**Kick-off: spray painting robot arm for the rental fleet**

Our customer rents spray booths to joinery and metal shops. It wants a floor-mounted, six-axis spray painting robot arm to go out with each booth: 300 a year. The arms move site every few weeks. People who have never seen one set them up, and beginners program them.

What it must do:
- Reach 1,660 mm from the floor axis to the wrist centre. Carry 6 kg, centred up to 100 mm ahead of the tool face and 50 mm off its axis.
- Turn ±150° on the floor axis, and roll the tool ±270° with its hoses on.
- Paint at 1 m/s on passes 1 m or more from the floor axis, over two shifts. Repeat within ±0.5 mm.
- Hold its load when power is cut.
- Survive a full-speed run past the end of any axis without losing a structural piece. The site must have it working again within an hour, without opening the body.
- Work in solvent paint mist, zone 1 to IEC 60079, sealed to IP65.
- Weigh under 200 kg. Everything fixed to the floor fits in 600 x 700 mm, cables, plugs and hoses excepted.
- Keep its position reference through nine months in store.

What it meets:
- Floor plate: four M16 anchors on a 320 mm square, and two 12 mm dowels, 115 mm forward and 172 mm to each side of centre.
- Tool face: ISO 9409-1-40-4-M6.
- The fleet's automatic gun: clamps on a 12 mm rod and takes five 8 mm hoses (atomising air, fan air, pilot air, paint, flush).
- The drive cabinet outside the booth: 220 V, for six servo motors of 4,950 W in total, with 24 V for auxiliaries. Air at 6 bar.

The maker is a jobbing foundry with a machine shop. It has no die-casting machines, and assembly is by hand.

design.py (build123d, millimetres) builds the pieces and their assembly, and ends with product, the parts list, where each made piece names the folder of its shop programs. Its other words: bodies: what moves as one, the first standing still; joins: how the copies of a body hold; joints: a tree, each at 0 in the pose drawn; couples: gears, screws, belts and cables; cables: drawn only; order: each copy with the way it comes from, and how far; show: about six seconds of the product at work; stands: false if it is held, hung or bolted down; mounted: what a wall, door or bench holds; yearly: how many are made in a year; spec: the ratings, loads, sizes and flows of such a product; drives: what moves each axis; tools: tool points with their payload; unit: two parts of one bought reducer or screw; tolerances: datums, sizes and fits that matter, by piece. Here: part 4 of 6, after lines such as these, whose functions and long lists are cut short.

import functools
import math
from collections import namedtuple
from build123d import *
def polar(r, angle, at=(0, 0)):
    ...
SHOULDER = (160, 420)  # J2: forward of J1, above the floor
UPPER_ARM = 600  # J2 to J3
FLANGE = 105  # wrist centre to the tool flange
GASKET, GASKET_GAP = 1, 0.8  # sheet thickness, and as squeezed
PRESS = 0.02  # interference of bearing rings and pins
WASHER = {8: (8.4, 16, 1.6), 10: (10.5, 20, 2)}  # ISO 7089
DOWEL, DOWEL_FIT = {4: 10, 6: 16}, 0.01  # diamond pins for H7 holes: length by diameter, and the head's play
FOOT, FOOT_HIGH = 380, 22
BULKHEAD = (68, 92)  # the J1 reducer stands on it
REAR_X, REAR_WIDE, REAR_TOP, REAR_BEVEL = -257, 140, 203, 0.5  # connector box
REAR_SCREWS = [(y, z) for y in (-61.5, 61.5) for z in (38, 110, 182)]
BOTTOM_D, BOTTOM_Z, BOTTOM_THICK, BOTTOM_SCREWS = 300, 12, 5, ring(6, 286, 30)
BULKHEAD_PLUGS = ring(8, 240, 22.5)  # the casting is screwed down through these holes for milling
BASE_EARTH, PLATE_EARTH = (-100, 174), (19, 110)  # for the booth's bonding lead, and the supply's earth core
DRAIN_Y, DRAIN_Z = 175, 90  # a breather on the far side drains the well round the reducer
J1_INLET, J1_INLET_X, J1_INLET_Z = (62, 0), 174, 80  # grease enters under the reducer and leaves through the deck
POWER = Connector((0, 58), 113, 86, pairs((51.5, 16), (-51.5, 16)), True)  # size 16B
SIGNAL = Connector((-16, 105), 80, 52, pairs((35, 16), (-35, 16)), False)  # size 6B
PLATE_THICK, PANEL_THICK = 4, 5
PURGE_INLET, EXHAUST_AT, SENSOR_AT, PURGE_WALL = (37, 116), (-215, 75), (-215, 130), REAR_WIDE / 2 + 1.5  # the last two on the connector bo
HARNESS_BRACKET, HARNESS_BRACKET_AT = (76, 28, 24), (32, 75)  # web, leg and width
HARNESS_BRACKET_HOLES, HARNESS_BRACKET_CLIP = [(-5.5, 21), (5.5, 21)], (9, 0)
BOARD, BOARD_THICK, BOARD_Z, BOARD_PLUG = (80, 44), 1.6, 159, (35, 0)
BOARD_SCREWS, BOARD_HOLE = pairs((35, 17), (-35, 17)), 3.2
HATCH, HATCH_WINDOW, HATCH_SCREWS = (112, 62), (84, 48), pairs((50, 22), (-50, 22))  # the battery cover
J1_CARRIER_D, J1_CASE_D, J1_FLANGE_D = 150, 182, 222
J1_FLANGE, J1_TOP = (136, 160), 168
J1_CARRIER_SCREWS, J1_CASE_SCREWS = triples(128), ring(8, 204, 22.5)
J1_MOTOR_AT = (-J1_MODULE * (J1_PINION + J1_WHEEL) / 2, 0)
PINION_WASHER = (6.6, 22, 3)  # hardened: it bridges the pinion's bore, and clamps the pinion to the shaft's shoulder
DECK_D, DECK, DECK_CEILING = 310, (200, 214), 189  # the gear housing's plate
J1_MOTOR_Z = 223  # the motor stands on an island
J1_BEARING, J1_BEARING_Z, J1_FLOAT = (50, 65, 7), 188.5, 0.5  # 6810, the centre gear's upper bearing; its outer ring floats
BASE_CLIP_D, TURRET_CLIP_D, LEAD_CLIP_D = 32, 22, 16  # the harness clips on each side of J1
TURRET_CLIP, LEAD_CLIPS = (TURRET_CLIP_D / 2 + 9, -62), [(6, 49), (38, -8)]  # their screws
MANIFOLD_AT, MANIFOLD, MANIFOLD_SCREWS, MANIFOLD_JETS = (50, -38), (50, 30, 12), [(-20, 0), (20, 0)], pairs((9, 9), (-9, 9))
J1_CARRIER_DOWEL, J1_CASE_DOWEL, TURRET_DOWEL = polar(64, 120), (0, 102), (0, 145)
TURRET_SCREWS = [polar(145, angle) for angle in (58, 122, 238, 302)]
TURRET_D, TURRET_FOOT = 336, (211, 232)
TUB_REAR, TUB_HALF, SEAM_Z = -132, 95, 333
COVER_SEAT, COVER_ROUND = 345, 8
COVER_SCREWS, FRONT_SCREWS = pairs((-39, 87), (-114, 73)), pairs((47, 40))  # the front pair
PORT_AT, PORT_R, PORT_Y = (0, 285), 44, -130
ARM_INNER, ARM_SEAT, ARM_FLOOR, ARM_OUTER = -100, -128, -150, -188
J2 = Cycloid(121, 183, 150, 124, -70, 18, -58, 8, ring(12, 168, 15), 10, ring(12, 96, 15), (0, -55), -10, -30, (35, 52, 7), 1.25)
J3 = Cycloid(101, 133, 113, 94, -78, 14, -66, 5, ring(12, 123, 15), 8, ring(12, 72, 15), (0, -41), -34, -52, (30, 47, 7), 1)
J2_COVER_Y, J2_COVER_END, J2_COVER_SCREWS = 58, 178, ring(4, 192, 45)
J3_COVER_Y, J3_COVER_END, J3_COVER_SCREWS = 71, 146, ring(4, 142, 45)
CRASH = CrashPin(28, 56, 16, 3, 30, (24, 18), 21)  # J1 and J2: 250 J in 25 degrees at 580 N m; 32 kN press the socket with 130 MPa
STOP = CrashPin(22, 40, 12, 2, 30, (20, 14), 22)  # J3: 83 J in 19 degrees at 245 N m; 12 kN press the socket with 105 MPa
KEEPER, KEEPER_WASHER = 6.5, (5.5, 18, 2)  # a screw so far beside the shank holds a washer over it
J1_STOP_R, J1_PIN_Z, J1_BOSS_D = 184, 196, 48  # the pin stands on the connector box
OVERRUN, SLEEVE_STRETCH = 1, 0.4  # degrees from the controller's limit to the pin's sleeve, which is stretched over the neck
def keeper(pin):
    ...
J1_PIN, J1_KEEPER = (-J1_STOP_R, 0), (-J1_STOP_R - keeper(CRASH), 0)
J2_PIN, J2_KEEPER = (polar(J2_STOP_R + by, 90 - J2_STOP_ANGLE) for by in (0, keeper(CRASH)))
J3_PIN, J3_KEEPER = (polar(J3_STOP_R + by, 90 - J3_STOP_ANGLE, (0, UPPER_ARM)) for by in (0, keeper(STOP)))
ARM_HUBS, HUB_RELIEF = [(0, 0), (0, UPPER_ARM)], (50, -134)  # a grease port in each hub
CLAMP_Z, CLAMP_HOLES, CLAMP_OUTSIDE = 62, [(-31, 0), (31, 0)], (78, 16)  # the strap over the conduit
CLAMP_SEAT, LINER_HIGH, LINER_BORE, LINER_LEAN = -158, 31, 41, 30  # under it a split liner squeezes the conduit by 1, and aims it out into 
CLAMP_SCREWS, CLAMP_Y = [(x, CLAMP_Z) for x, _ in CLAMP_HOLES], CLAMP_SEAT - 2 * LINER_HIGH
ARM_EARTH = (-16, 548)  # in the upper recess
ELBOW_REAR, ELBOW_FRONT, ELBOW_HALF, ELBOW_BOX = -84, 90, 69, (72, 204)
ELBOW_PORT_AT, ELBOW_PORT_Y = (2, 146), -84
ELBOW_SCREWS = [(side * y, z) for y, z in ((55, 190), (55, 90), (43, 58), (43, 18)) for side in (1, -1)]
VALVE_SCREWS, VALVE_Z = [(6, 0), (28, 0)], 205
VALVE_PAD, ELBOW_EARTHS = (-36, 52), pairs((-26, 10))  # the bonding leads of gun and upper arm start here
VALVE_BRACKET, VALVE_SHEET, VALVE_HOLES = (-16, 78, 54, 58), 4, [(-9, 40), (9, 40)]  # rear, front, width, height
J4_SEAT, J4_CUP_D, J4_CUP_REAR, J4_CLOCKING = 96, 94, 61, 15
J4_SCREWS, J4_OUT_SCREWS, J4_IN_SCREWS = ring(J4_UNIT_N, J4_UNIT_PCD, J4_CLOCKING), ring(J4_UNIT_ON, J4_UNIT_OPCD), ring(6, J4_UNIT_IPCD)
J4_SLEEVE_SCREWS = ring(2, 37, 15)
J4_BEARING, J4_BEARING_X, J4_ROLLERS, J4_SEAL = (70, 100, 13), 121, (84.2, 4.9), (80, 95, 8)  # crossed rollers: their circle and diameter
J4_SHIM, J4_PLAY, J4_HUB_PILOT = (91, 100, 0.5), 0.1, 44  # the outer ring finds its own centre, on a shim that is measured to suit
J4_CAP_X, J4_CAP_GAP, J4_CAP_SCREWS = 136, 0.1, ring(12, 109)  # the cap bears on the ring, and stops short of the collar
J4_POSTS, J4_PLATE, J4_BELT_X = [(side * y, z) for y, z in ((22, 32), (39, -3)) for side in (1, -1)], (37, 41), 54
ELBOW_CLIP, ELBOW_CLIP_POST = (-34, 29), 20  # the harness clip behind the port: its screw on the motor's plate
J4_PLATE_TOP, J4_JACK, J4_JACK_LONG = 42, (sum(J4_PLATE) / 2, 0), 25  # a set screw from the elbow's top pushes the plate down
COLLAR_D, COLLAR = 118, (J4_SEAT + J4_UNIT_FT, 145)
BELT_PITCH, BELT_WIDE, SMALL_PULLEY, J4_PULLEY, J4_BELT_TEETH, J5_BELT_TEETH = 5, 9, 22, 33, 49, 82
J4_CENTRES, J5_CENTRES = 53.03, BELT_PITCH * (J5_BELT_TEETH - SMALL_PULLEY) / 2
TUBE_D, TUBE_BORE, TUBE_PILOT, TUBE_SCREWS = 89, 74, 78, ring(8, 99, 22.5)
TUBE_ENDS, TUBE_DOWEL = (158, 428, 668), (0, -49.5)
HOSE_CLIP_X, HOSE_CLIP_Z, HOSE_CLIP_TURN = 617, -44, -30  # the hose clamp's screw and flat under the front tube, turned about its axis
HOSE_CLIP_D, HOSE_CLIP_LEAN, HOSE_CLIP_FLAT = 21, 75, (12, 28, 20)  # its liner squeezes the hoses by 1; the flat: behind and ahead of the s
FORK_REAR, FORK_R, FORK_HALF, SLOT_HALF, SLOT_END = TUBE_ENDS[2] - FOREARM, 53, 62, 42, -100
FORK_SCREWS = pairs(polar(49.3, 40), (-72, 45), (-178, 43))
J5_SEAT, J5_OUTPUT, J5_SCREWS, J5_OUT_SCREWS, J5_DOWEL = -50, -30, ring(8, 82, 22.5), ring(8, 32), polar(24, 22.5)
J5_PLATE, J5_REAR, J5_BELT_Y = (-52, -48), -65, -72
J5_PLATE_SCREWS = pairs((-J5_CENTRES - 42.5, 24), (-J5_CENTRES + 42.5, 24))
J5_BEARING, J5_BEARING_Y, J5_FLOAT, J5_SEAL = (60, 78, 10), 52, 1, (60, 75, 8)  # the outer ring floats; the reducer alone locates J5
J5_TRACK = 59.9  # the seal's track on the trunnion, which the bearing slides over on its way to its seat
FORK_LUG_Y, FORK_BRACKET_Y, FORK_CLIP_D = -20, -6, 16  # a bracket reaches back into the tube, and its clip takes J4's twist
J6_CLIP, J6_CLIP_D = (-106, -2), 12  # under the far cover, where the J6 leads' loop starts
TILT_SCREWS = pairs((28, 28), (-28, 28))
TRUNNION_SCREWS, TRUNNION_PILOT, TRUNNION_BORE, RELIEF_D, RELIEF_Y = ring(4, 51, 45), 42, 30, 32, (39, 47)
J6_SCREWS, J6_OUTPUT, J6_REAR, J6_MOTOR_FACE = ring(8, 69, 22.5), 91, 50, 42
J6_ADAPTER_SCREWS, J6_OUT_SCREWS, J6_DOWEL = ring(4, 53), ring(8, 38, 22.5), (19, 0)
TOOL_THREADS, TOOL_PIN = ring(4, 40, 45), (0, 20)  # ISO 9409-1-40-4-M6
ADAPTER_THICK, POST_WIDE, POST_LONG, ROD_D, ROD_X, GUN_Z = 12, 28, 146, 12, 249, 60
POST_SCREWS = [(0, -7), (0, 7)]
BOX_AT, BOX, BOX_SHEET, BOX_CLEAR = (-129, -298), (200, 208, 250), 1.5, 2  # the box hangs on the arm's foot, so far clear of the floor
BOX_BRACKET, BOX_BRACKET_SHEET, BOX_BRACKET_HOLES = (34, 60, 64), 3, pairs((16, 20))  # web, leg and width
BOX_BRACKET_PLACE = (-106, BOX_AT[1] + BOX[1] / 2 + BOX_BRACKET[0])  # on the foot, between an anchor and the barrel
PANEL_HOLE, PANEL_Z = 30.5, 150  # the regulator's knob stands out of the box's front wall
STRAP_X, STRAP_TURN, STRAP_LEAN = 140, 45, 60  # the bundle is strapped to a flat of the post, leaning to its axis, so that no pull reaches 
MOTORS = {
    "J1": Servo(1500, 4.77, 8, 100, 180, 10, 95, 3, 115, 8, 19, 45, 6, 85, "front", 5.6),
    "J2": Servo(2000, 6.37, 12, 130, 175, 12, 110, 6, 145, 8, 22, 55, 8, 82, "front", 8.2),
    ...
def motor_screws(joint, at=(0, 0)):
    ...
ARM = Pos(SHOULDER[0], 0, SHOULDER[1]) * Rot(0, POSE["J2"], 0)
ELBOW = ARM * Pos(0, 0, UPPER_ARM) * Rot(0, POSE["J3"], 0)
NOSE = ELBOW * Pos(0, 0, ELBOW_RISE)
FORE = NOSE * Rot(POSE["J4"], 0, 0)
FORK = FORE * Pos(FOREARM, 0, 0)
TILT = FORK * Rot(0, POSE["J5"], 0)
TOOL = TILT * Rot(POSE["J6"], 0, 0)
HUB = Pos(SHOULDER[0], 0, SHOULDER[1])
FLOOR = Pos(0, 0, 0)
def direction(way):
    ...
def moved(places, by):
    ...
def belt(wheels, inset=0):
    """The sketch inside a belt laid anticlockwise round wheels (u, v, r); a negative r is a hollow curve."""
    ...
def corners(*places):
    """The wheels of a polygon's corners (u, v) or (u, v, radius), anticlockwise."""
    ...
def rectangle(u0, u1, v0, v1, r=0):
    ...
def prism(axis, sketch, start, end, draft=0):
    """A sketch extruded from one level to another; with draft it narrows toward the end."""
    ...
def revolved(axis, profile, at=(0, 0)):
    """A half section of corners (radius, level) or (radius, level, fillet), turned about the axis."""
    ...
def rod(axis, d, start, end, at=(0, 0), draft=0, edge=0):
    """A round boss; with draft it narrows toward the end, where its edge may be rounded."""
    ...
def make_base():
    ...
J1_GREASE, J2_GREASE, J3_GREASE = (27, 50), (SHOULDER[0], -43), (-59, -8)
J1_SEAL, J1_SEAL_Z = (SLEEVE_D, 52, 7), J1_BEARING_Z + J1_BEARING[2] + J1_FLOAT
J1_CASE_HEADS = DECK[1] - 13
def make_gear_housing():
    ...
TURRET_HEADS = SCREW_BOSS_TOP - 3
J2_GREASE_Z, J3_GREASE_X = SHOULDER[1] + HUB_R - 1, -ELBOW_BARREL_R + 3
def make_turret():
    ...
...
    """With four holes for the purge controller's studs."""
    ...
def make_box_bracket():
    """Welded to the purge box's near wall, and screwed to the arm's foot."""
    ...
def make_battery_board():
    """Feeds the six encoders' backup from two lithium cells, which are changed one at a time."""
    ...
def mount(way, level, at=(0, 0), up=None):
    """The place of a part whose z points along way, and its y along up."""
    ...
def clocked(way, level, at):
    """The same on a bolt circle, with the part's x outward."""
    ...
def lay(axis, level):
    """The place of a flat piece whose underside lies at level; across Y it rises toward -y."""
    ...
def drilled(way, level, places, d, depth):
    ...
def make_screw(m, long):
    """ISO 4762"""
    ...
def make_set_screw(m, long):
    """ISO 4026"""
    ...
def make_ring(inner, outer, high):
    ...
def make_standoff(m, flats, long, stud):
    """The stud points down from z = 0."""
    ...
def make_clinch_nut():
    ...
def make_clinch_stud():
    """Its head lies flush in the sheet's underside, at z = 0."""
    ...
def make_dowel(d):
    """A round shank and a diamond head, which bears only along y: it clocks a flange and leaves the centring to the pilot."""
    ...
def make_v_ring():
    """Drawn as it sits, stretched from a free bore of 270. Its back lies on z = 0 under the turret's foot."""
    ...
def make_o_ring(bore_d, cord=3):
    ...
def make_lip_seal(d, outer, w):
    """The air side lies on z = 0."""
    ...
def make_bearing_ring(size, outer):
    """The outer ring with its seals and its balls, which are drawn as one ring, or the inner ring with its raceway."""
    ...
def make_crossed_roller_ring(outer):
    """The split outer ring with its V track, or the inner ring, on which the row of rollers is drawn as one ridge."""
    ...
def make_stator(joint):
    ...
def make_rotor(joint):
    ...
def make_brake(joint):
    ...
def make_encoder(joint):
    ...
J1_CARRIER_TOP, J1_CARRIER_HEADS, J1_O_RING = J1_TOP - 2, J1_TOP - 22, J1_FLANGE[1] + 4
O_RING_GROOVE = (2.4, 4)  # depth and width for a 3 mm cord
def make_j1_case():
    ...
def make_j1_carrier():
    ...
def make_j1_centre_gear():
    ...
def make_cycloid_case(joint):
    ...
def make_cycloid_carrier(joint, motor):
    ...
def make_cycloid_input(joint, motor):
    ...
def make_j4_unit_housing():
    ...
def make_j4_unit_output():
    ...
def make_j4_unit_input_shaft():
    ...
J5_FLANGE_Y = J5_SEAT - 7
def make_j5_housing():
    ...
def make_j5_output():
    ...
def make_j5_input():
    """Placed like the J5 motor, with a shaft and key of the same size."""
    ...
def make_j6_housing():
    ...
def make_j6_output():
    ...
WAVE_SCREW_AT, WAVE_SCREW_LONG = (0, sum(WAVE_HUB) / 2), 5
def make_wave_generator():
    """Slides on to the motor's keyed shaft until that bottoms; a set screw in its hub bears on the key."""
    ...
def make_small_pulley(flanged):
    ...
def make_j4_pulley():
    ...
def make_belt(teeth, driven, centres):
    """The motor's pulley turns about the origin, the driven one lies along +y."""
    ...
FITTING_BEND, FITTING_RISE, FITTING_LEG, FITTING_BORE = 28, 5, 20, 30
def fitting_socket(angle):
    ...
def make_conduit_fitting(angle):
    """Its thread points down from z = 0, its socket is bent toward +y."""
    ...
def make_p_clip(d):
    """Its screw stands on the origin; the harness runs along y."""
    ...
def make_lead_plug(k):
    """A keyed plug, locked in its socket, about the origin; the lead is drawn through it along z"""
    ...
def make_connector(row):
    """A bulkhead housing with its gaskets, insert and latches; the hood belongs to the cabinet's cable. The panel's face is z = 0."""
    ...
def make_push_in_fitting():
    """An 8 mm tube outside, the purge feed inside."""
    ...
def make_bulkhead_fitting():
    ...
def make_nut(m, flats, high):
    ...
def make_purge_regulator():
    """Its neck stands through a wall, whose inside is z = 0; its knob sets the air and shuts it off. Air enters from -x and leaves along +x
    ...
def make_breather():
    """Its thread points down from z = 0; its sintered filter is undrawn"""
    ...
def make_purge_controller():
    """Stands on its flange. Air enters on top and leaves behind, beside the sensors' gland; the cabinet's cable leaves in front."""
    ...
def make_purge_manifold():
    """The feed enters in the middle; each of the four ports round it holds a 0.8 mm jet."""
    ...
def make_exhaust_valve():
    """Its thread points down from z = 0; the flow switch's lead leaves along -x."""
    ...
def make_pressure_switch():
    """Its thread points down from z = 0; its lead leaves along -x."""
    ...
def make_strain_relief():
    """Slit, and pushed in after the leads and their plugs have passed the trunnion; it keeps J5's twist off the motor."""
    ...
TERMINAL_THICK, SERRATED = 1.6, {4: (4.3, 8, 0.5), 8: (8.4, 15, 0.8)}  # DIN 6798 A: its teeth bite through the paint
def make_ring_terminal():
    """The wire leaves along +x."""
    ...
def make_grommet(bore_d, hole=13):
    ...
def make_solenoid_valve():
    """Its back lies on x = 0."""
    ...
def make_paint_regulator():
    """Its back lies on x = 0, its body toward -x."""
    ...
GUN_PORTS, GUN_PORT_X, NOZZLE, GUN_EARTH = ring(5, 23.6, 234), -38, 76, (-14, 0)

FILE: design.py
def make_spray_gun():
    """Automatic air spray gun: the rod's hole lies on the z axis, the air cap points along +x."""
    with BuildPart() as gun:
        add(prism("X", belt(rectangle(-17, 17, -17, 17, 4)), -26, 40))
        add(revolved("X", [(0, -44), (6.5, -44, 2), (6.5, -26), (12, -26), (12, 48), (16, 48, 1.5), (16, 64, 2), (10, 66), (10, 69), (2, NOZZLE - 5), (0, NOZZLE - 5)]))
        add([prism("Y", belt(corners((65, z - 3), (NOZZLE, z - 2), (NOZZLE, z + 2), (65, z + 3))), -3, 3) for z in (-10, 10)])
        add([rod("X", 10, -26, GUN_PORT_X, at) for at in GUN_PORTS])
        add([rod("Z", ROD_D + 0.1, -20, 20), rod("Y", 6, 0, -20)], mode=Mode.SUBTRACT)
        drilled("+Y", 17, [GUN_EARTH], 4, 10)
    return gun.part

# ================================================================ Places

MOTOR_AT = {
    "J1": mount("-Z", J1_MOTOR_Z, J1_MOTOR_AT, "+Y"),
    "J2": mount("-Y", J2.motor_face, SHOULDER, "-Z"),
    "J3": ELBOW * mount("-Y", J3.motor_face, up="+Z"),
    "J4": NOSE * mount("+X", J4_PLATE[0], J4_MOTOR_AT, "+Z"),
    "J5": FORK * mount("-Y", J5_PLATE[1], J5_MOTOR_AT, "-X"),
    "J6": TILT * mount("+X", J6_MOTOR_FACE, up="+Y"),
}
J5_INPUT_AT = FORK * mount("-Y", J5_PLATE[1], up="-X")
PULLEYS = [MOTOR_AT["J4"] * Pos(0, 0, J4_BELT_X - J4_PLATE[0]), *[at * Pos(0, 0, J5_PLATE[1] - J5_BELT_Y) for at in (MOTOR_AT["J5"], J5_INPUT_AT)]]
PANEL_X = REAR_X - GASKET_GAP  # the connector plate's inner face
PANEL_OUT = PANEL_X - PANEL_THICK
HATCH_X = PANEL_OUT - GASKET_GAP  # the battery cover's inner face
BOARD_X = HATCH_X + 8
PORTS = [mount("-Y", PORT_Y, PORT_AT, "+X"), ELBOW * mount("-Y", ELBOW_PORT_Y, ELBOW_PORT_AT, "+Z")]
SOCKETS = [PORTS[0] * fitting_socket(0), PORTS[1] * fitting_socket(45)]
LINERS = [ARM * Pos(0, 0, CLAMP_Z) * lay("Y", CLAMP_SEAT - LINER_HIGH) * Rot(turn, 0, 0) for turn in (180, 0)]
CLIP_POST, LEAD_POST = 55, 20
BOTTOM_PLATE_Z = BOTTOM_Z - GASKET_GAP - BOTTOM_THICK
HARNESS = Pos(PANEL_X + HARNESS_BRACKET[0], *HARNESS_BRACKET_AT) * Rot(0, 0, 180)
CLIPS = [HARNESS * mount("-Z", 0, HARNESS_BRACKET_CLIP, "-X"), Pos(*TURRET_CLIP, DECK[1] + CLIP_POST), *[Pos(*at, DECK[1] + LEAD_POST) * Rot(0, 0, turn) for at, turn in zip(LEAD_CLIPS, (20, -90))]]
ELBOW_CLIP_FOOT = NOSE * mount("-X", J4_PLATE[0], ELBOW_CLIP, "+Y")
FORK_HARNESS = FORK * Pos(FORK_LUG_X - HARNESS_BRACKET[0], FORK_BRACKET_Y, 0) * Rot(90, 0, 0)
ARM_CLIPS = [ELBOW_CLIP_FOOT * Pos(0, 0, ELBOW_CLIP_POST), FORK_HARNESS * mount("-Z", 0, HARNESS_BRACKET_CLIP, "+X"), FORK * mount("+Y", FORK_HALF, J6_CLIP, "+X"),
             FORE * Rot(HOSE_CLIP_TURN, 0, 0) * mount("-Z", HOSE_CLIP_Z, (HOSE_CLIP_X, 0), "+X") * Rot(0, 0, -HOSE_CLIP_LEAN)]
PLUG_AT = {("J5", 0): ((-232, 3, -10), (1, 0.05, 0.1)), ("J5", 1): ((-230, 9, 6), (1, 0.1, 0.4)),  # behind the fork, open to the hand while the wrist stands off the tube
           ("J6", 0): ((-146, 70, -19), (1, 0, 0)), ("J6", 1): ((-146, 70, -5), (1, 0, -0.15))}  # under the far cover
PLUGS = {line: FORK * Location(Plane(at, z_dir=way)) for line, (at, way) in PLUG_AT.items()}
MANIFOLD_FOOT = Pos(*MANIFOLD_AT, DECK[1])
CRASH_PINS = [clocked("+Z", J1_PIN_Z, J1_PIN), ARM * clocked("+Y", ARM_INNER, J2_PIN), ARM * Pos(0, 0, UPPER_ARM) * clocked("+Y", ARM_INNER, (J3_PIN[0], J3_PIN[1] - UPPER_ARM))]
KEEPERS, KEPT = [at * Pos(keeper(pin), 0, 0) for at, pin in zip(CRASH_PINS, (CRASH, CRASH, STOP))], ["base", "upper arm", "upper arm"]
J4_UNIT_AT = mount("+X", J4_SEAT)
BRACKET = ELBOW * Pos(VALVE_BRACKET[0], 0, VALVE_Z)
SOLENOID, REGULATOR = BRACKET * Pos(VALVE_SHEET, 0, 0), BRACKET * Pos(VALVE_BRACKET[1] - VALVE_BRACKET[0] - VALVE_SHEET, 0, 0)
GUN = TOOL * Pos(ROD_X, 0, GUN_Z)
STRAP = TOOL * Pos(STRAP_X, 0, 0) * Rot(STRAP_TURN, 0, 0)
BOX_HALVES = [Pos(*BOX_AT, BOX_CLEAR) * Rot(0, 0, turn) for turn in (0, 180)]
BOX_BRACKET_AT = Pos(*BOX_BRACKET_PLACE, FOOT_HIGH) * Rot(0, 0, -90)
PURGE_REGULATOR = BOX_HALVES[0] * mount("+X", BOX[0] / 2 - BOX_SHEET, (0, PANEL_Z))
PURGE_CONTROLLER = Pos(*BOX_AT, BOX_CLEAR + BOX_SHEET)
EXHAUST, SENSOR = (mount("+Y", PURGE_WALL, at) for at in (EXHAUST_AT, SENSOR_AT))
GROMMETS = [half * mount("-X", BOX[0] / 2, (y - BOX[1] / 2, BOX_SHEET + BOX_OUTLET_Z)) for half in BOX_HALVES[::-1] for y in BOX_OUTLETS]  # air, sensors, cabinet, spare
EARTHS = [mount("+X", PANEL_X, PLATE_EARTH) * Rot(0, 0, 90), *[ELBOW * mount("+Z", VALVE_Z, at) * Rot(0, 0, math.copysign(90, at[1])) for at in ELBOW_EARTHS],
          GUN * mount("+Y", 17, GUN_EARTH) * Rot(0, 0, 180), ARM * mount("-Y", ARM_FLOOR, ARM_EARTH) * Rot(0, 0, 110)]
EARTH_LUGS, EARTHED = [at * Pos(0, 0, SERRATED[4][2]) for at in EARTHS], ["base", "elbow", "elbow", "flange", "upper arm"]
DOWELS = {  # each piloted flange is clocked by a dowel: its place, and the piece that it stays in
    6: [(clocked("+Z", BULKHEAD[1], J1_CARRIER_DOWEL), "Base"), (clocked("+Z", J1_FLANGE[1], J1_CASE_DOWEL), "J1 reducer case"), (clocked("+Z", DECK[1], TURRET_DOWEL), "J1 gear housing"),
        (ARM * clocked("+Y", ARM_SEAT, J2.dowel), "Upper arm"), (ARM * Pos(0, 0, UPPER_ARM) * clocked("+Y", ARM_SEAT, J3.dowel), "Upper arm")],
    4: [*[(FORE * clocked("+X", x, TUBE_DOWEL), name) for x, name in zip(TUBE_ENDS, ("J4 hub", "Rear forearm tube", "Front forearm tube"))],
        (TILT * clocked("-Y", J5_OUTPUT, J5_DOWEL), "Tilting body"), (TOOL * clocked("-X", J6_OUTPUT, J6_DOWEL), "Tool flange")],
}
FORK_SIDES = [FORK, FORK * Rot(180, 0, 0)]
SQUEEZE = (GASKET - GASKET_GAP) / 2

Bolts = namedtuple("Bolts", "m long body frames way level places")
# All but the earth screws go in with thread lock, which also seals those whose holes run through a wall; the ones that turn or are too short to stretch depend on it, and are named so.
# Metal faces that close a grease room or the inside (reducers, motors, turret, collar, forearm flanges, fork, trunnion, nose cap) get liquid flange sealant, which is undrawn
SCREWS = {  # ISO 4762, class 12.9: the heads bear at level and look along way
    "Bottom plate screw": Bolts(5, 12, "base", [FLOOR], "-Z", BOTTOM_PLATE_Z, BOTTOM_SCREWS),
    "Base earth screw": Bolts(8, 12, "base", [FLOOR], "+Z", FOOT_HIGH + SERRATED[8][2], [BASE_EARTH]),
    "Plate earth screw": Bolts(4, 6, "base", EARTH_LUGS[:1], "+Z", TERMINAL_THICK, [(0, 0)]),
    "Bonding screw": Bolts(4, 10, EARTHED[1:], EARTH_LUGS[1:], "+Z", TERMINAL_THICK, [(0, 0)]),
    "Base clamp screw, thread lock": Bolts(5, 8, "base", CLIPS[:1], "+Z", 2, [(0, 0)]),
    "Turret clamp screw, thread lock": Bolts(5, 10, "turret", CLIPS[1:], "+Z", 2, [(0, 0)]),
    "Arm clamp screw, thread lock": Bolts(5, 8, ["elbow", "forearm", "forearm", "forearm"], ARM_CLIPS, "+Z", 2, [(0, 0)]),
    "Manifold screw": Bolts(4, 20, "turret", [MANIFOLD_FOOT], "+Z", MANIFOLD[2], MANIFOLD_SCREWS),
    "Connector plate screw": Bolts(5, 12, "base", [FLOOR], "-X", PANEL_OUT, REAR_SCREWS),
    "Connector screw, thread lock": Bolts(4, 8, "base", [FLOOR], "-X", PANEL_OUT - 4, [*moved(POWER.screws, POWER.at), *moved(SIGNAL.screws, SIGNAL.at)]),
    "Harness bracket screw, thread lock": Bolts(4, 8, "base", [HARNESS], "-X", HARNESS_BRACKET[0] - PLATE_THICK, HARNESS_BRACKET_HOLES),
    "Fork bracket screw": Bolts(4, 12, "forearm", [FORK_HARNESS], "-X", HARNESS_BRACKET[0] - PLATE_THICK, HARNESS_BRACKET_HOLES),
    "Battery cover screw": Bolts(4, 10, "base", [Pos(0, 0, BOARD_Z)], "-X", HATCH_X - PANEL_THICK, HATCH_SCREWS),
    "Board screw": Bolts(3, 6, "base", [Pos(0, 0, BOARD_Z)], "+X", BOARD_X + BOARD_THICK, BOARD_SCREWS),
    "Keeper screw, thread lock": Bolts(5, 12, KEPT, KEEPERS, "+Z", KEEPER_WASHER[2], [(0, 0)]),
    "Lid screw": Bolts(4, 8, "base", BOX_HALVES, "+X", BOX[0] / 2, [(y, BOX[2] - LID_SCREW_DOWN) for y in LID_SCREWS]),
    "Box screw": Bolts(8, 16, "base", [BOX_BRACKET_AT], "+Z", BOX_BRACKET_SHEET, BOX_BRACKET_HOLES),
    "J1 carrier screw": Bolts(10, 70, "base", [FLOOR], "+Z", J1_CARRIER_HEADS, J1_CARRIER_SCREWS),
    "J1 case screw": Bolts(8, 55, "turret", [FLOOR], "+Z", J1_CASE_HEADS, J1_CASE_SCREWS),
    "J1 grease plug": Bolts(8, 12, "turret", [FLOOR], "+Z", DECK[1], [J1_GREASE]),
    "Turret screw": Bolts(10, 40, "turret", [FLOOR], "+Z", TURRET_HEADS, TURRET_SCREWS),
    "J1 motor screw": Bolts(8, 20, "turret", [MOTOR_AT["J1"]], "-Z", -MOTORS["J1"].flange, motor_screws("J1")),
    "J1 pinion screw, thread lock": Bolts(6, 16, "J1 rotor", [MOTOR_AT["J1"]], "+Z", PINION[2] + PINION_WASHER[2], [(0, 0)]),
    "Turret cover screw": Bolts(6, 20, "turret", [FLOOR], "+Z", COVER_SEAT, COVER_SCREWS + FRONT_SCREWS),

    "J2 case screw": Bolts(8, 30, "turret", [HUB], "-Y", J2.seat - J2.flange, J2.case_screws),
    "J2 grease plug": Bolts(8, 12, "turret", [FLOOR], "+Z", J2_GREASE_Z, [J2_GREASE]),
    "J2 motor screw": Bolts(8, 25, "turret", [MOTOR_AT["J2"]], "-Z", -MOTORS["J2"].flange, motor_screws("J2")),
    "J2 gear screw, thread lock": Bolts(6, 45, "J2 rotor", [MOTOR_AT["J2"]], "+Z", input_levels(MOTORS["J2"])[3], [(0, 0)]),
    "J2 cover screw": Bolts(5, 20, "turret", [HUB], "+Y", J2_COVER_HEADS, J2_COVER_SCREWS),
    "J2 output screw": Bolts(10, 30, "upper arm", [ARM], "-Y", hub_heads(J2), J2.out_screws),
    "J3 output screw": Bolts(8, 30, "upper arm", [ARM * Pos(0, 0, UPPER_ARM)], "-Y", hub_heads(J3), J3.out_screws),
    "Clamp screw": Bolts(5, 80, "upper arm", [ARM], "-Y", CLAMP_Y - 3, CLAMP_SCREWS),
    "J3 case screw": Bolts(5, 25, "elbow", [ELBOW], "-Y", J3.seat - J3.flange, J3.case_screws),
    "J3 grease plug": Bolts(8, 12, "elbow", [ELBOW], "-X", J3_GREASE_X, [J3_GREASE]),
    "J3 motor screw": Bolts(6, 20, "elbow", [MOTOR_AT["J3"]], "-Z", -MOTORS["J3"].flange, motor_screws("J3")),
    "J3 gear screw, thread lock": Bolts(5, 45, "J3 rotor", [MOTOR_AT["J3"]], "+Z", input_levels(MOTORS["J3"])[3], [(0, 0)]),
    "J3 cover screw": Bolts(4, 20, "elbow", [ELBOW], "+Y", J3_COVER_HEADS, J3_COVER_SCREWS),
    "Elbow cover screw": Bolts(4, 16, "elbow", [ELBOW], "-X", ELBOW_HEADS, ELBOW_SCREWS),
    "Bracket screw, thread lock": Bolts(5, 12, "elbow", [ELBOW], "+Z", VALVE_Z + VALVE_SHEET, VALVE_SCREWS),
    "Solenoid screw": Bolts(4, 10, "elbow", [SOLENOID], "-X", -VALVE_SHEET, VALVE_HOLES),
    "Regulator screw": Bolts(4, 10, "elbow", [REGULATOR], "+X", VALVE_SHEET, VALVE_HOLES),
    "J4 collar screw": Bolts(4, 35, "elbow", [NOSE], "+X", COLLAR_HEADS, J4_SCREWS),
    "J4 cap screw": Bolts(3, 16, "elbow", [NOSE], "+X", J4_CAP_HEADS, J4_CAP_SCREWS),
    "J4 plate screw": Bolts(4, 10, "elbow", [NOSE], "-X", J4_PLATE[0], J4_POSTS),
    "J4 motor screw": Bolts(4, 10, "elbow", [MOTOR_AT["J4"]], "-Z", -MOTORS["J4"].flange, motor_screws("J4")),
    "J4 pulley screw, thread lock": Bolts(3, 10, "J4 input", [NOSE], "-X", J4_BELT_X + 2, J4_IN_SCREWS),
    "J4 hub screw": Bolts(4, 30, "forearm", [FORE], "+X", HUB_HEADS, J4_OUT_SCREWS),
    "J4 sleeve screw, thread lock": Bolts(3, 10, "forearm", [FORE], "+X", TUBE_ENDS[0] + 7, J4_SLEEVE_SCREWS),
    "Rear tube screw": Bolts(5, 20, "forearm", [FORE], "+X", TUBE_ENDS[0] + TUBE_FLANGE, TUBE_SCREWS),  # these three rings are torqued with a long ball-end bit, which leans 3 degrees to pass the next flange
    "Front tube screw": Bolts(5, 20, "forearm", [FORE], "+X", TUBE_ENDS[1] + TUBE_FLANGE, TUBE_SCREWS),
    "Fork screw": Bolts(5, 20, "forearm", [FORE], "-X", TUBE_ENDS[2] - TUBE_FLANGE, TUBE_SCREWS),
    "J5 case screw, thread lock": Bolts(3, 12, "forearm", [FORK], "-Y", J5_FLANGE_Y, J5_SCREWS),
    "J5 plate screw": Bolts(4, 10, "forearm", [FORK], "-Y", J5_PLATE[0], J5_PLATE_SCREWS),
    "J5 motor screw": Bolts(4, 10, "forearm", [MOTOR_AT["J5"]], "-Z", -MOTORS["J5"].flange, motor_screws("J5")),
    "Fork cover screw": Bolts(3, 12, "forearm", FORK_SIDES, "+Y", FORK_HEADS, FORK_SCREWS),
    "J5 output screw": Bolts(4, 12, "wrist", [TILT], "+Y", J5_OUT_HEADS, J5_OUT_SCREWS),
    "Trunnion screw": Bolts(3, 20, "wrist", [TILT], "+Y", TRUNNION_HEADS, TRUNNION_SCREWS),
    "J6 adapter screw": Bolts(3, 10, "wrist", [TILT], "-X", J6_ADAPTER_HEADS, J6_ADAPTER_SCREWS),
    "J6 motor screw": Bolts(3, 12, "wrist", [MOTOR_AT["J6"]], "-Z", -MOTORS["J6"].flange, motor_screws("J6")),
    "Nose cap screw": Bolts(3, 20, "wrist", [TILT], "+X", NOSE_HEADS, J6_SCREWS),
    "Wrist cap screw": Bolts(3, 12, "wrist", [TILT], "-X", CAP_X - 4.5, TILT_SCREWS),
    "Tool flange screw": Bolts(3, 16, "flange", [TOOL], "+X", TOOL_HEADS, J6_OUT_SCREWS),
    "Gun adapter screw, thread lock": Bolts(6, 12, "flange", [TOOL], "+X", POST_X - 6.5, TOOL_THREADS),
    "Gun post screw": Bolts(4, 20, "flange", [TOOL], "-X", FLANGE + 3, POST_SCREWS),
}


PAINTED = ["Turret screw", "J2 output screw", "J3 output screw", "Clamp screw", "J2 grease plug", "J2 cover screw", "Rear tube screw", "Front tube screw", "Fork screw", "Fork cover screw", "Wrist cap screw",
           "Turret cover screw", "J2 case screw", "J3 case screw", "J3 grease plug", "J3 cover screw", "Elbow cover screw", "Connector plate screw", "Battery cover screw"]  # sprayed over after assembly


def screws(name):
    row = SCREWS[name]
    return [frame * mount(row.way, row.level, at) * make_screw(row.m, row.long) for frame in row.frames for at in row.places]


def each(places, shape):
    return [at * shape for at in places]


def o_ring_bore(d):
    return round(d - 2 * O_RING_GROOVE[0])


if __name__ == "__main__":
    assembly = Compound(children=[
        FLOOR * make_base(),  # Base-1
        lay("Z", BOTTOM_Z - GASKET + SQUEEZE) * make_bottom_gasket(),  # Bottom gasket-1
        lay("Z", BOTTOM_PLATE_Z) * make_bottom_plate(),  # Bottom plate-1
        *each([Pos(*at, BULKHEAD[0] + 18) for at in BULKHEAD_PLUGS], make_set_screw(10, 10)),  # Bulkhead plug, thread lock
        mount("+Z", FOOT_HIGH, BASE_EARTH) * make_ring(*SERRATED[8]),  # Base toothed washer-1
        *each(EARTHS, make_ring(*SERRATED[4])),  # Earth toothed washer
        *each(EARTH_LUGS, make_ring_terminal()),  # Earth terminal
        mount("+X", J1_INLET_X - 1, (0, J1_INLET_Z)) * make_set_screw(12, 12),  # J1 inlet plug, thread lock-1
        mount("+Y", DRAIN_Y, (0, DRAIN_Z)) * make_breather(),  # Breather drain-1
        lay("X", PANEL_X - SQUEEZE) * make_connector_gasket(),  # Connector gasket-1
        lay("X", PANEL_OUT) * make_connector_plate(),  # Connector plate-1
        mount("-X", PANEL_OUT, POWER.at) * make_connector(POWER),  # Power connector-1
        mount("-X", PANEL_OUT, SIGNAL.at) * make_connector(SIGNAL),  # Encoder connector-1
        *each([HARNESS, FORK_HARNESS], make_harness_bracket()),  # Harness bracket
        mount("-X", PANEL_OUT, PURGE_INLET) * make_push_in_fitting(),  # Purge fitting-1
        EXHAUST * make_exhaust_valve(),  # Purge exhaust valve-1
        SENSOR * make_pressure_switch(),  # Purge pressure switch-1
        Pos(0, 0, BOARD_Z) * lay("X", HATCH_X - SQUEEZE) * make_battery_gasket(),  # Battery gasket-1
        Pos(0, 0, BOARD_Z) * lay("X", HATCH_X - PANEL_THICK) * make_battery_cover(),  # Battery cover-1
        *each([mount("+X", HATCH_X, at) for at in moved(BOARD_SCREWS, (0, BOARD_Z))], make_standoff(3, 5.5, BOARD_X - HATCH_X, 4)),  # Board standoff
        mount("+X", BOARD_X, (0, BOARD_Z)) * make_battery_board(),  # Battery board-1
        Pos(*BOX_AT, BOX_CLEAR) * make_box_floor(),  # Box floor-1
        BOX_BRACKET_AT * make_box_bracket(),  # Box bracket-1
        *each([half * Pos(BOX_SHEET - BOX[0] / 2, -BOX[1] / 2, BOX_SHEET + BOX_HIGH / 2) * Rot(-90, 0, 0) for half in BOX_HALVES], make_box_wall()),  # Box wall
        Pos(BOX_AT[0] - LID[0] / 2, BOX_AT[1], BOX_CLEAR + BOX[2]) * Rot(180, 0, 0) * make_box_lid(),  # Box lid-1
        *each([half * mount("-X", LID[0] / 2 - BOX_SHEET, (y, BOX[2] - LID_SCREW_DOWN)) for half in BOX_HALVES for y in LID_SCREWS], make_clinch_nut()),  # Lid nut
        Pos(*BOX_AT, BOX_CLEAR + BOX[2]) * make_bulkhead_fitting(),  # Bulkhead fitting-1
        Pos(*BOX_AT, BOX_CLEAR + BOX[2] - BOX_SHEET - 4) * make_nut(14, 17, 4),  # Bulkhead nut-1
        PURGE_REGULATOR * make_purge_regulator(),  # Purge regulator-1
        PURGE_REGULATOR * Pos(0, 0, BOX_SHEET) * make_nut(30, 36, 5),  # Panel nut-1
        BOX_HALVES[1] * mount("-X", BOX[0] / 2, (0, PANEL_Z)) * make_grommet(0, PANEL_HOLE),  # Panel blank-1
        PURGE_CONTROLLER * make_purge_controller(),  # Purge controller-1
        *each([Pos(*at, BOX_CLEAR) for at in moved(PURGE_UNIT_STUDS, BOX_AT)], make_clinch_stud()),  # Controller stud
        *each([PURGE_CONTROLLER * Pos(*at, 3) for at in PURGE_UNIT_STUDS], make_nut(4, 7, 3.2)),  # Controller nut
        GROMMETS[3] * make_grommet(0),  # Blind grommet-1
        *each(GROMMETS[:3], make_grommet(8.2)),  # Grommet
        FLOOR * make_j1_sleeve(),  # J1 cable sleeve-1
        *each(CRASH_PINS[:2], make_crash_pin()),  # Crash pin
        *each([at * Pos(0, 0, CRASH.long - CRASH.sleeve[1]) for at in CRASH_PINS[:2]], make_ring(CRASH.neck - SLEEVE_STRETCH, *CRASH.sleeve)),  # Crash pin sleeve
        CRASH_PINS[2] * make_stop_pin(),  # Stop pin-1
        CRASH_PINS[2] * Pos(0, 0, STOP.long - STOP.sleeve[1]) * make_ring(STOP.neck - SLEEVE_STRETCH, *STOP.sleeve),  # Stop pin sleeve-1
        *each(KEEPERS, make_ring(*KEEPER_WASHER)),  # Keeper washer
        *each([at * Pos(0, 0, -DOWEL[6] / 2) for at, _ in DOWELS[6]], make_dowel(6)),  # Dowel 6
        *each([at * Pos(0, 0, -DOWEL[4] / 2) for at, _ in DOWELS[4]], make_dowel(4)),  # Dowel 4
        FLOOR * make_j1_carrier(),  # J1 reducer carrier-1
        FLOOR * make_j1_case(),  # J1 reducer case-1
        FLOOR * make_j1_centre_gear(),  # J1 reducer centre gear-1
        Pos(0, 0, J1_BEARING_Z) * make_bearing_ring(J1_BEARING, True),  # J1 bearing outer ring-1
        Pos(0, 0, J1_BEARING_Z) * make_bearing_ring(J1_BEARING, False),  # J1 bearing inner ring-1
        Pos(0, 0, TURRET_FOOT[0]) * make_v_ring(),  # J1 V-ring-1
        Pos(0, 0, J1_O_RING) * make_o_ring(o_ring_bore(J1_CASE_D)),  # J1 O-ring-1
        FLOOR * make_gear_housing(),  # J1 gear housing-1
        FLOOR * make_j1_bush(),  # J1 cable bush-1
        MANIFOLD_FOOT * make_purge_manifold(),  # Purge manifold-1
        mount("-Z", J1_SEAL_Z + J1_SEAL[2]) * make_lip_seal(*J1_SEAL),  # J1 lip seal-1
        MOTOR_AT["J1"] * make_stator("J1"),  # J1 motor stator-1
        MOTOR_AT["J1"] * make_rotor("J1"),  # J1 motor rotor-1
        MOTOR_AT["J1"] * make_brake("J1"),  # J1 brake-1
        MOTOR_AT["J1"] * make_encoder("J1"),  # J1 encoder-1
        MOTOR_AT["J1"] * make_j1_pinion(),  # J1 pinion-1
        MOTOR_AT["J1"] * Pos(0, 0, PINION[2]) * make_ring(*PINION_WASHER),  # J1 pinion washer-1
        FLOOR * make_turret(),  # Turret-1
        lay("Z", SEAM_Z - SQUEEZE) * make_turret_gasket(),  # Turret gasket-1
        FLOOR * make_turret_cover(),  # Turret cover-1
        PORTS[0] * make_conduit_fitting(0),  # Conduit gland-1
        PORTS[1] * make_conduit_fitting(45),  # Conduit bend-1
        CLIPS[0] * make_p_clip(BASE_CLIP_D),  # Base harness clamp-1
        CLIPS[1] * make_p_clip(TURRET_CLIP_D),  # Turret harness clamp-1
        Pos(*TURRET_CLIP, DECK[1]) * make_standoff(5, 8, CLIP_POST, 8),  # Clamp standoff-1
        *each(CLIPS[2:], make_p_clip(LEAD_CLIP_D)),  # Motor lead clamp
        *each([Pos(*at, DECK[1]) for at in LEAD_CLIPS], make_standoff(5, 8, LEAD_POST, 8)),  # Lead clamp standoff
        ELBOW_CLIP_FOOT * make_standoff(5, 8, ELBOW_CLIP_POST, 6),  # Elbow clamp standoff-1
        ARM_CLIPS[0] * make_p_clip(TURRET_CLIP_D),  # Elbow harness clamp-1
        ARM_CLIPS[1] * make_p_clip(FORK_CLIP_D),  # Fork harness clamp-1
        ARM_CLIPS[2] * make_p_clip(J6_CLIP_D),  # J6 lead clamp-1
        ARM_CLIPS[3] * make_p_clip(HOSE_CLIP_D),  # Hose clamp-1
        *each([PLUGS["J5", 0], PLUGS["J6", 0]], make_lead_plug(0)),  # Motor plug
        *each([PLUGS["J5", 1], PLUGS["J6", 1]], make_lead_plug(1)),  # Encoder plug
        HUB * make_cycloid_case(J2),  # J2 reducer case-1
        ARM * make_cycloid_carrier(J2, MOTORS["J2"]),  # J2 reducer carrier-1
        MOTOR_AT["J2"] * make_cycloid_input(J2, MOTORS["J2"]),  # J2 reducer input-1
        HUB * mount("+Y", J2.seat + 6) * make_o_ring(o_ring_bore(J2.case_d)),  # J2 O-ring-1
        HUB * mount("-Y", J2.wall + J2.seal[2] + 0.5) * make_lip_seal(*J2.seal),  # J2 lip seal-1
        MOTOR_AT["J2"] * make_stator("J2"),  # J2 motor stator-1
        MOTOR_AT["J2"] * make_rotor("J2"),  # J2 motor rotor-1
        MOTOR_AT["J2"] * make_brake("J2"),  # J2 brake-1
        MOTOR_AT["J2"] * make_encoder("J2"),  # J2 encoder-1
        MOTOR_AT["J2"] * make_j2_input_gear(),  # J2 input gear-1
        HUB * lay("Y", J2_COVER_Y + GASKET - SQUEEZE) * make_j2_cover_gasket(),  # J2 cover gasket-1
        HUB * make_j2_motor_cover(),  # J2 motor cover-1
        ARM * make_upper_arm(),  # Upper arm-1
        *each([ARM * mount("-Y", ARM_FLOOR, at) for at in ARM_HUBS], make_set_screw(8, 10)),  # Hub grease plug
        *each([ARM * mount("-Y", hub_seat(J2), at) for at in J2.out_screws], make_ring(*WASHER[J2.out_m])),  # J2 output washer
        *each([ARM * mount("-Y", hub_seat(J3), at) for at in moved(J3.out_screws, ARM_HUBS[1])], make_ring(*WASHER[J3.out_m])),  # J3 output washer
        *each(LINERS, make_conduit_liner()),  # Conduit liner
        ARM * Pos(0, 0, CLAMP_Z) * lay("Y", CLAMP_Y) * make_conduit_clamp(),  # Conduit clamp-1
        ELBOW * make_elbow_housing(),  # Elbow housing-1
        ELBOW * make_cycloid_case(J3),  # J3 reducer case-1
        ARM * Pos(0, 0, UPPER_ARM) * make_cycloid_carrier(J3, MOTORS["J3"]),  # J3 reducer carrier-1
        MOTOR_AT["J3"] * make_cycloid_input(J3, MOTORS["J3"]),  # J3 reducer input-1
        ELBOW * mount("+Y", J3.seat + 6) * make_o_ring(o_ring_bore(J3.case_d)),  # J3 O-ring-1
        ELBOW * mount("-Y", J3.wall + J3.seal[2] + 0.5) * make_lip_seal(*J3.seal),  # J3 lip seal-1
        MOTOR_AT["J3"] * make_stator("J3"),  # J3 motor stator-1
        MOTOR_AT["J3"] * make_rotor("J3"),  # J3 motor rotor-1
        MOTOR_AT["J3"] * make_brake("J3"),  # J3 brake-1
        MOTOR_AT["J3"] * make_encoder("J3"),  # J3 encoder-1
        MOTOR_AT["J3"] * make_j3_input_gear(),  # J3 input gear-1
        ELBOW * lay("Y", J3_COVER_Y + GASKET - SQUEEZE) * make_j3_cover_gasket(),  # J3 cover gasket-1
        ELBOW * make_j3_motor_cover(),  # J3 motor cover-1
        ELBOW * lay("X", ELBOW_REAR - GASKET + SQUEEZE) * make_elbow_gasket(),  # Elbow gasket-1
        ELBOW * make_elbow_cover(),  # Elbow cover-1
        BRACKET * make_valve_bracket(),  # Valve bracket-1
        SOLENOID * make_solenoid_valve(),  # Solenoid valve-1
        REGULATOR * make_paint_regulator(),  # Paint regulator-1
        NOSE * make_j4_adapter(),  # J4 motor adapter-1
        NOSE * J4_UNIT_AT * Rot(0, 0, J4_CLOCKING) * make_j4_unit_housing(),  # J4 reducer housing-1
        FORE * J4_UNIT_AT * make_j4_unit_output(),  # J4 reducer output-1
        NOSE * J4_UNIT_AT * make_j4_unit_input_shaft(),  # J4 reducer input-1
        NOSE * mount("+X", J4_BELT_X, up="-Z") * make_j4_pulley(),  # J4 reducer pulley-1
        *each([NOSE * mount("-X", J4_CUP_REAR, at) for at in J4_POSTS], make_standoff(4, 7, J4_CUP_REAR - J4_PLATE[1], 6)),  # J4 standoff
        NOSE * lay("X", J4_PLATE[0]) * make_j4_tension_plate(),  # J4 tension plate-1
        NOSE * Pos(*J4_JACK, J4_PLATE_TOP + J4_JACK_LONG) * make_set_screw(6, J4_JACK_LONG),  # J4 tension screw, thread lock-1
        MOTOR_AT["J4"] * make_stator("J4"),  # J4 motor stator-1
        MOTOR_AT["J4"] * make_rotor("J4"),  # J4 motor rotor-1
        MOTOR_AT["J4"] * make_brake("J4"),  # J4 brake-1
        MOTOR_AT["J4"] * make_encoder("J4"),  # J4 encoder-1
        *each(PULLEYS[:2], make_small_pulley(True)),  # Pulley
        PULLEYS[2] * make_small_pulley(False),  # J5 reducer pulley-1
        *each([at * mount("+X", key_top(MOTORS["J5"]) + 5) for at in PULLEYS], make_set_screw(4, 5)),  # Pulley set screw, thread lock

        PULLEYS[0] * make_belt(J4_BELT_TEETH, J4_PULLEY, J4_CENTRES),  # J4 belt-1
        NOSE * make_j4_collar(),  # J4 collar-1
        NOSE * mount("+X", J4_SHOULDER) * make_ring(*J4_SHIM),  # J4 shim-1
        NOSE * mount("+X", J4_BEARING_X) * make_crossed_roller_ring(True),  # J4 bearing outer ring-1
        FORE * mount("+X", J4_BEARING_X) * make_crossed_roller_ring(False),  # J4 bearing inner ring-1
        FORE * make_j4_output_ring(),  # J4 output ring-1
        NOSE * make_j4_bearing_cap(),  # J4 bearing cap-1
        NOSE * mount("-X", COLLAR[1]) * make_lip_seal(*J4_SEAL),  # J4 lip seal-1
        FORE * make_j4_hub(),  # J4 hub-1
        FORE * make_j4_sleeve(),  # J4 cable sleeve-1
        FORE * Pos(TUBE_ENDS[0], 0, 0) * make_rear_tube(),  # Rear forearm tube-1
        FORE * Pos(TUBE_ENDS[1], 0, 0) * make_front_tube(),  # Front forearm tube-1
        FORK * make_wrist_fork(),  # Wrist fork-1
        *each([side * lay("Y", FORK_HALF + GASKET - SQUEEZE) for side in FORK_SIDES], make_fork_gasket()),  # Fork gasket
        *each(FORK_SIDES, make_fork_cover()),  # Fork cover
        FORK * lay("Y", J5_PLATE[1]) * make_j5_tension_plate(),  # J5 tension plate-1
        MOTOR_AT["J5"] * make_stator("J5"),  # J5 motor stator-1
        MOTOR_AT["J5"] * make_rotor("J5"),  # J5 motor rotor-1
        MOTOR_AT["J5"] * make_brake("J5"),  # J5 brake-1
        MOTOR_AT["J5"] * make_encoder("J5"),  # J5 encoder-1
        PULLEYS[1] * Rot(0, 0, 180) * make_belt(J5_BELT_TEETH, SMALL_PULLEY, J5_CENTRES),  # J5 belt-1
        FORK * make_j5_housing(),  # J5 reducer housing-1
        TILT * make_j5_output(),  # J5 reducer output-1
        J5_INPUT_AT * make_j5_input(),  # J5 reducer input-1
        FORK * mount("+Y", J5_BEARING_Y) * make_bearing_ring(J5_BEARING, True),  # J5 bearing outer ring-1
        TILT * mount("+Y", J5_BEARING_Y) * make_bearing_ring(J5_BEARING, False),  # J5 bearing inner ring-1
        FORK * mount("+Y", J5_BEARING_Y - J5_FLOAT - J5_SEAL[2]) * make_lip_seal(J5_TRACK, *J5_SEAL[1:]),  # J5 lip seal-1
        TILT * make_j5_trunnion(),  # J5 trunnion-1
        TILT * make_strain_relief(),  # J6 strain relief-1
        TILT * make_tilting_body(),  # Tilting body-1
        TILT * lay("X", CAP_X - SQUEEZE) * make_wrist_gasket(),  # Wrist cap gasket-1
        TILT * make_wrist_cap(),  # Wrist cap-1
        MOTOR_AT["J6"] * make_stator("J6"),  # J6 motor stator-1
        MOTOR_AT["J6"] * make_rotor("J6"),  # J6 motor rotor-1
        MOTOR_AT["J6"] * make_brake("J6"),  # J6 brake-1
        MOTOR_AT["J6"] * make_encoder("J6"),  # J6 encoder-1
        TILT * make_j6_adapter(),  # J6 motor adapter-1
        TILT * make_j6_housing(),  # J6 reducer housing-1
        TOOL * make_j6_output(),  # J6 reducer output-1
        MOTOR_AT["J6"] * make_wave_generator(),  # J6 wave generator-1
        MOTOR_AT["J6"] * mount("+X", key_top(MOTORS["J6"]) + WAVE_SCREW_LONG, WAVE_SCREW_AT) * make_set_screw(3, WAVE_SCREW_LONG),  # J6 set screw, thread lock-1
        TILT * make_nose_cap(),  # Nose cap-1
        TILT * mount("-X", NOSE_END) * make_lip_seal(*J6_SEAL),  # J6 lip seal-1
        TOOL * make_tool_flange(),  # Tool flange-1
        TOOL * mount("+X", FLANGE - 7, TOOL_PIN) * make_ring(0, 6 + PRESS, 12),  # Tool dowel-1
        TOOL * make_gun_adapter(),  # Gun adapter-1
        TOOL * make_gun_post(),  # Gun post-1
        TOOL * Pos(ROD_X, 0, 0) * make_gun_rod(),  # Gun rod-1
        TOOL * mount("+X", ROD_X + ROD_D / 2 + 8) * make_set_screw(6, 8),  # Rod set screw, thread lock-1
        GUN * make_spray_gun(),  # Spray gun-1
        GUN * mount("-Y", -ROD_D / 2 - 10) * make_set_screw(6, 10),  # Gun set screw, thread lock-1
        *screws("Bottom plate screw"),  # Bottom plate screw
        *screws("Base earth screw"),  # Base earth screw
        *screws("Plate earth screw"),  # Plate earth screw
        *screws("Bonding screw"),  # Bonding screw
        *screws("Manifold screw"),  # Manifold screw
        *screws("Harness bracket screw, thread lock"),  # Harness bracket screw, thread lock
        *screws("Battery cover screw"),  # Battery cover screw
        *screws("Base clamp screw, thread lock"),  # Base clamp screw, thread lock
        *screws("Turret clamp screw, thread lock"),  # Turret clamp screw, thread lock
        *screws("Connector plate screw"),  # Connector plate screw
        *screws("Connector screw, thread lock"),  # Connector screw, thread lock
        *screws("Board screw"),  # Board screw
        *screws("Keeper screw, thread lock"),  # Keeper screw, thread lock
        *screws("Arm clamp screw, thread lock"),  # Arm clamp screw, thread lock
        *screws("Fork bracket screw"),  # Fork bracket screw
        *screws("Lid screw"),  # Lid screw
        *screws("Box screw"),  # Box screw
        *screws("J1 carrier screw"),  # J1 carrier screw
        *screws("J1 case screw"),  # J1 case screw
        *screws("J1 grease plug"),  # J1 grease plug
        *screws("Turret screw"),  # Turret screw
        *screws("J1 motor screw"),  # J1 motor screw
        *screws("J1 pinion screw, thread lock"),  # J1 pinion screw, thread lock
        *screws("Turret cover screw"),  # Turret cover screw
        *screws("J2 case screw"),  # J2 case screw
        *screws("J2 grease plug"),  # J2 grease plug
        *screws("J2 motor screw"),  # J2 motor screw
        *screws("J2 gear screw, thread lock"),  # J2 gear screw, thread lock
        *screws("J2 cover screw"),  # J2 cover screw
        *screws("J2 output screw"),  # J2 output screw
        *screws("J3 output screw"),  # J3 output screw
        *screws("Clamp screw"),  # Clamp screw
        *screws("J3 case screw"),  # J3 case screw
        *screws("J3 grease plug"),  # J3 grease plug
        *screws("J3 motor screw"),  # J3 motor screw
        *screws("J3 gear screw, thread lock"),  # J3 gear screw, thread lock
        *screws("J3 cover screw"),  # J3 cover screw
        *screws("Elbow cover screw"),  # Elbow cover screw
        *screws("Bracket screw, thread lock"),  # Bracket screw, thread lock
        *screws("Solenoid screw"),  # Solenoid screw
        *screws("Regulator screw"),  # Regulator screw
        *screws("J4 collar screw"),  # J4 collar screw
        *screws("J4 cap screw"),  # J4 cap screw
        *screws("J4 plate screw"),  # J4 plate screw
        *screws("J4 motor screw"),  # J4 motor screw
        *screws("J4 pulley screw, thread lock"),  # J4 pulley screw, thread lock
        *screws("J4 hub screw"),  # J4 hub screw
        *screws("J4 sleeve screw, thread lock"),  # J4 sleeve screw, thread lock
        *screws("Rear tube screw"),  # Rear tube screw
        *screws("Front tube screw"),  # Front tube screw
        *screws("Fork screw"),  # Fork screw
        *screws("J5 case screw, thread lock"),  # J5 case screw, thread lock
        *screws("J5 plate screw"),  # J5 plate screw
        *screws("J5 motor screw"),  # J5 motor screw
        *screws("Fork cover screw"),  # Fork cover screw
        *screws("J5 output screw"),  # J5 output screw
        *screws("Trunnion screw"),  # Trunnion screw
        *screws("J6 adapter screw"),  # J6 adapter screw
        *screws("J6 motor screw"),  # J6 motor screw
        *screws("Nose cap screw"),  # Nose cap screw
        *screws("Wrist cap screw"),  # Wrist cap screw
        *screws("Tool flange screw"),  # Tool flange screw
        *screws("Gun adapter screw, thread lock"),  # Gun adapter screw, thread lock
        *screws("Gun post screw"),  # Gun post screw
    ])


# ================================================================ Cables and hoses

def place(frame, *at):
    return (frame * Pos(*at)).position


def toward(frame, way):
    return place(frame, *(direction(way) if isinstance(way, str) else Vector(way).normalized())) - frame.position


def stop(body, frame, at, way=None):
    """A point of a cable's way; without a direction it takes that of its neighbours."""
    return body, place(frame, *at), toward(frame, way) if way else None


def strand(stops, aside=(0, 0)):
    """One cable of a bundle: the bundle's way, shifted aside."""
    points, side = [], None
    for before, (body, at, way), after in zip(stops[:1] + stops[:-1], stops, stops[1:] + stops[-1:]):
        way = way or sum(((b[1] - a[1]).normalized() for a, b in ((before, (0, at)), ((0, at), after)) if (b[1] - a[1]).length), Vector()).normalized()
        side = ((side - way * side.dot(way)) if side else way.cross(Vector(0.1, 0.2, 1))).normalized()
        points.append([body, [round(v, 1) for v in at + side * aside[0] + way.cross(side) * aside[1]], [round(v, 3) for v in way]])
    return points


def plug(body, joint, mouth):
    at, way = mouth(joint)
    return stop(body, MOTOR_AT[joint], at, [-v for v in way])


def cable(d, finish, *runs):
    return {"d": d, "finish": finish, "through": [at for run in runs for at in run]}


TIED = [((-7, -239, 10), (0.2, 0.85, 0.5), (29, -238, -2)), ((8, -197, 530), (-0.1, -0.85, 0.55), (-22, -203, 544))]  # on the upper arm: the conduit's place and way, and the hoses' place
TIES = [ARM * Location(Plane(at, x_dir=Vector(way).cross(Vector(hoses) - Vector(at)).cross(Vector(way)), z_dir=way)) for at, way, hoses in TIED]


def along(body, frame, *rows):
    return [stop(body, frame, at, way) for at, way in rows]


# The liner holds the conduit fast, and each joint has a loop of its own that stands out from the arm: 660 for J2 and 740 for J3, enough for a bend radius of 120 over their ranges
CONDUIT = [stop("turret", SOCKETS[0], (0, 0, 6), "+Z"), stop("turret", SOCKETS[0], (0, 0, FITTING_LEG), "+Z"),
           *along("turret", FLOOR, ((-9, -205, 290), (-0.35, -0.9, 0.2)), ((-35, -246, 304), (-0.6, -0.75, 0.33)), ((-64, -298, 327), (-0.22, -0.9, 0.36)), ((-60, -358, 352), (0.35, -0.85, 0.4)),
                  ((-21, -403, 379), (0.8, -0.45, 0.43)), ((22, -414, 400), (0.9, 0, 0.4)), ((66, -404, 417), (0.86, 0.42, 0.3))),
           *along("upper arm", ARM, ((-30, -333, 0), (0.4, 0.9, -0.05)), ((-17, -285, -3), (0.22, 1, 0.08)), TIED[0][:2], ((0, CLAMP_SEAT - LINER_HIGH, CLAMP_Z), (0, *polar(1, 90 - LINER_LEAN))),
                  ((-2, -160, 137), (0, 0.25, 1)), ((2, -148, 300), (0.05, 0.05, 1)), ((10, -141, 425), (0.03, -0.03, 1)), ((9, -155, 486), (0, -0.5, 0.87)), TIED[1][:2], ((0, -253, 548), (-0.22, -1, 0.17)), ((-12, -294, 557), (-0.3, -0.9, 0.33))),
           *along("elbow", ELBOW, ((-37, -351, 2), (-0.22, -0.56, 0.8)), ((-47, -372, 56), (-0.12, -0.1, 1)), ((-51, -364, 114), (0, 0.35, 0.94)), ((-48, -332, 163), (0.13, 0.72, 0.68)), ((-35, -283, 193), (0.33, 0.88, 0.34)),
                  ((-14, -230, 205), (0.3, 0.95, 0.08)), ((-1, -173, 199), (0.12, 0.94, -0.32))),
           stop("elbow", SOCKETS[1], (0, 0, FITTING_LEG), "-Z"), stop("elbow", SOCKETS[1], (0, 0, 6), "-Z")]


def in_clip(body, frame, d, way):
    return stop(body, frame, (-d / 2 - 9, 0, d / 2 + 2), way)
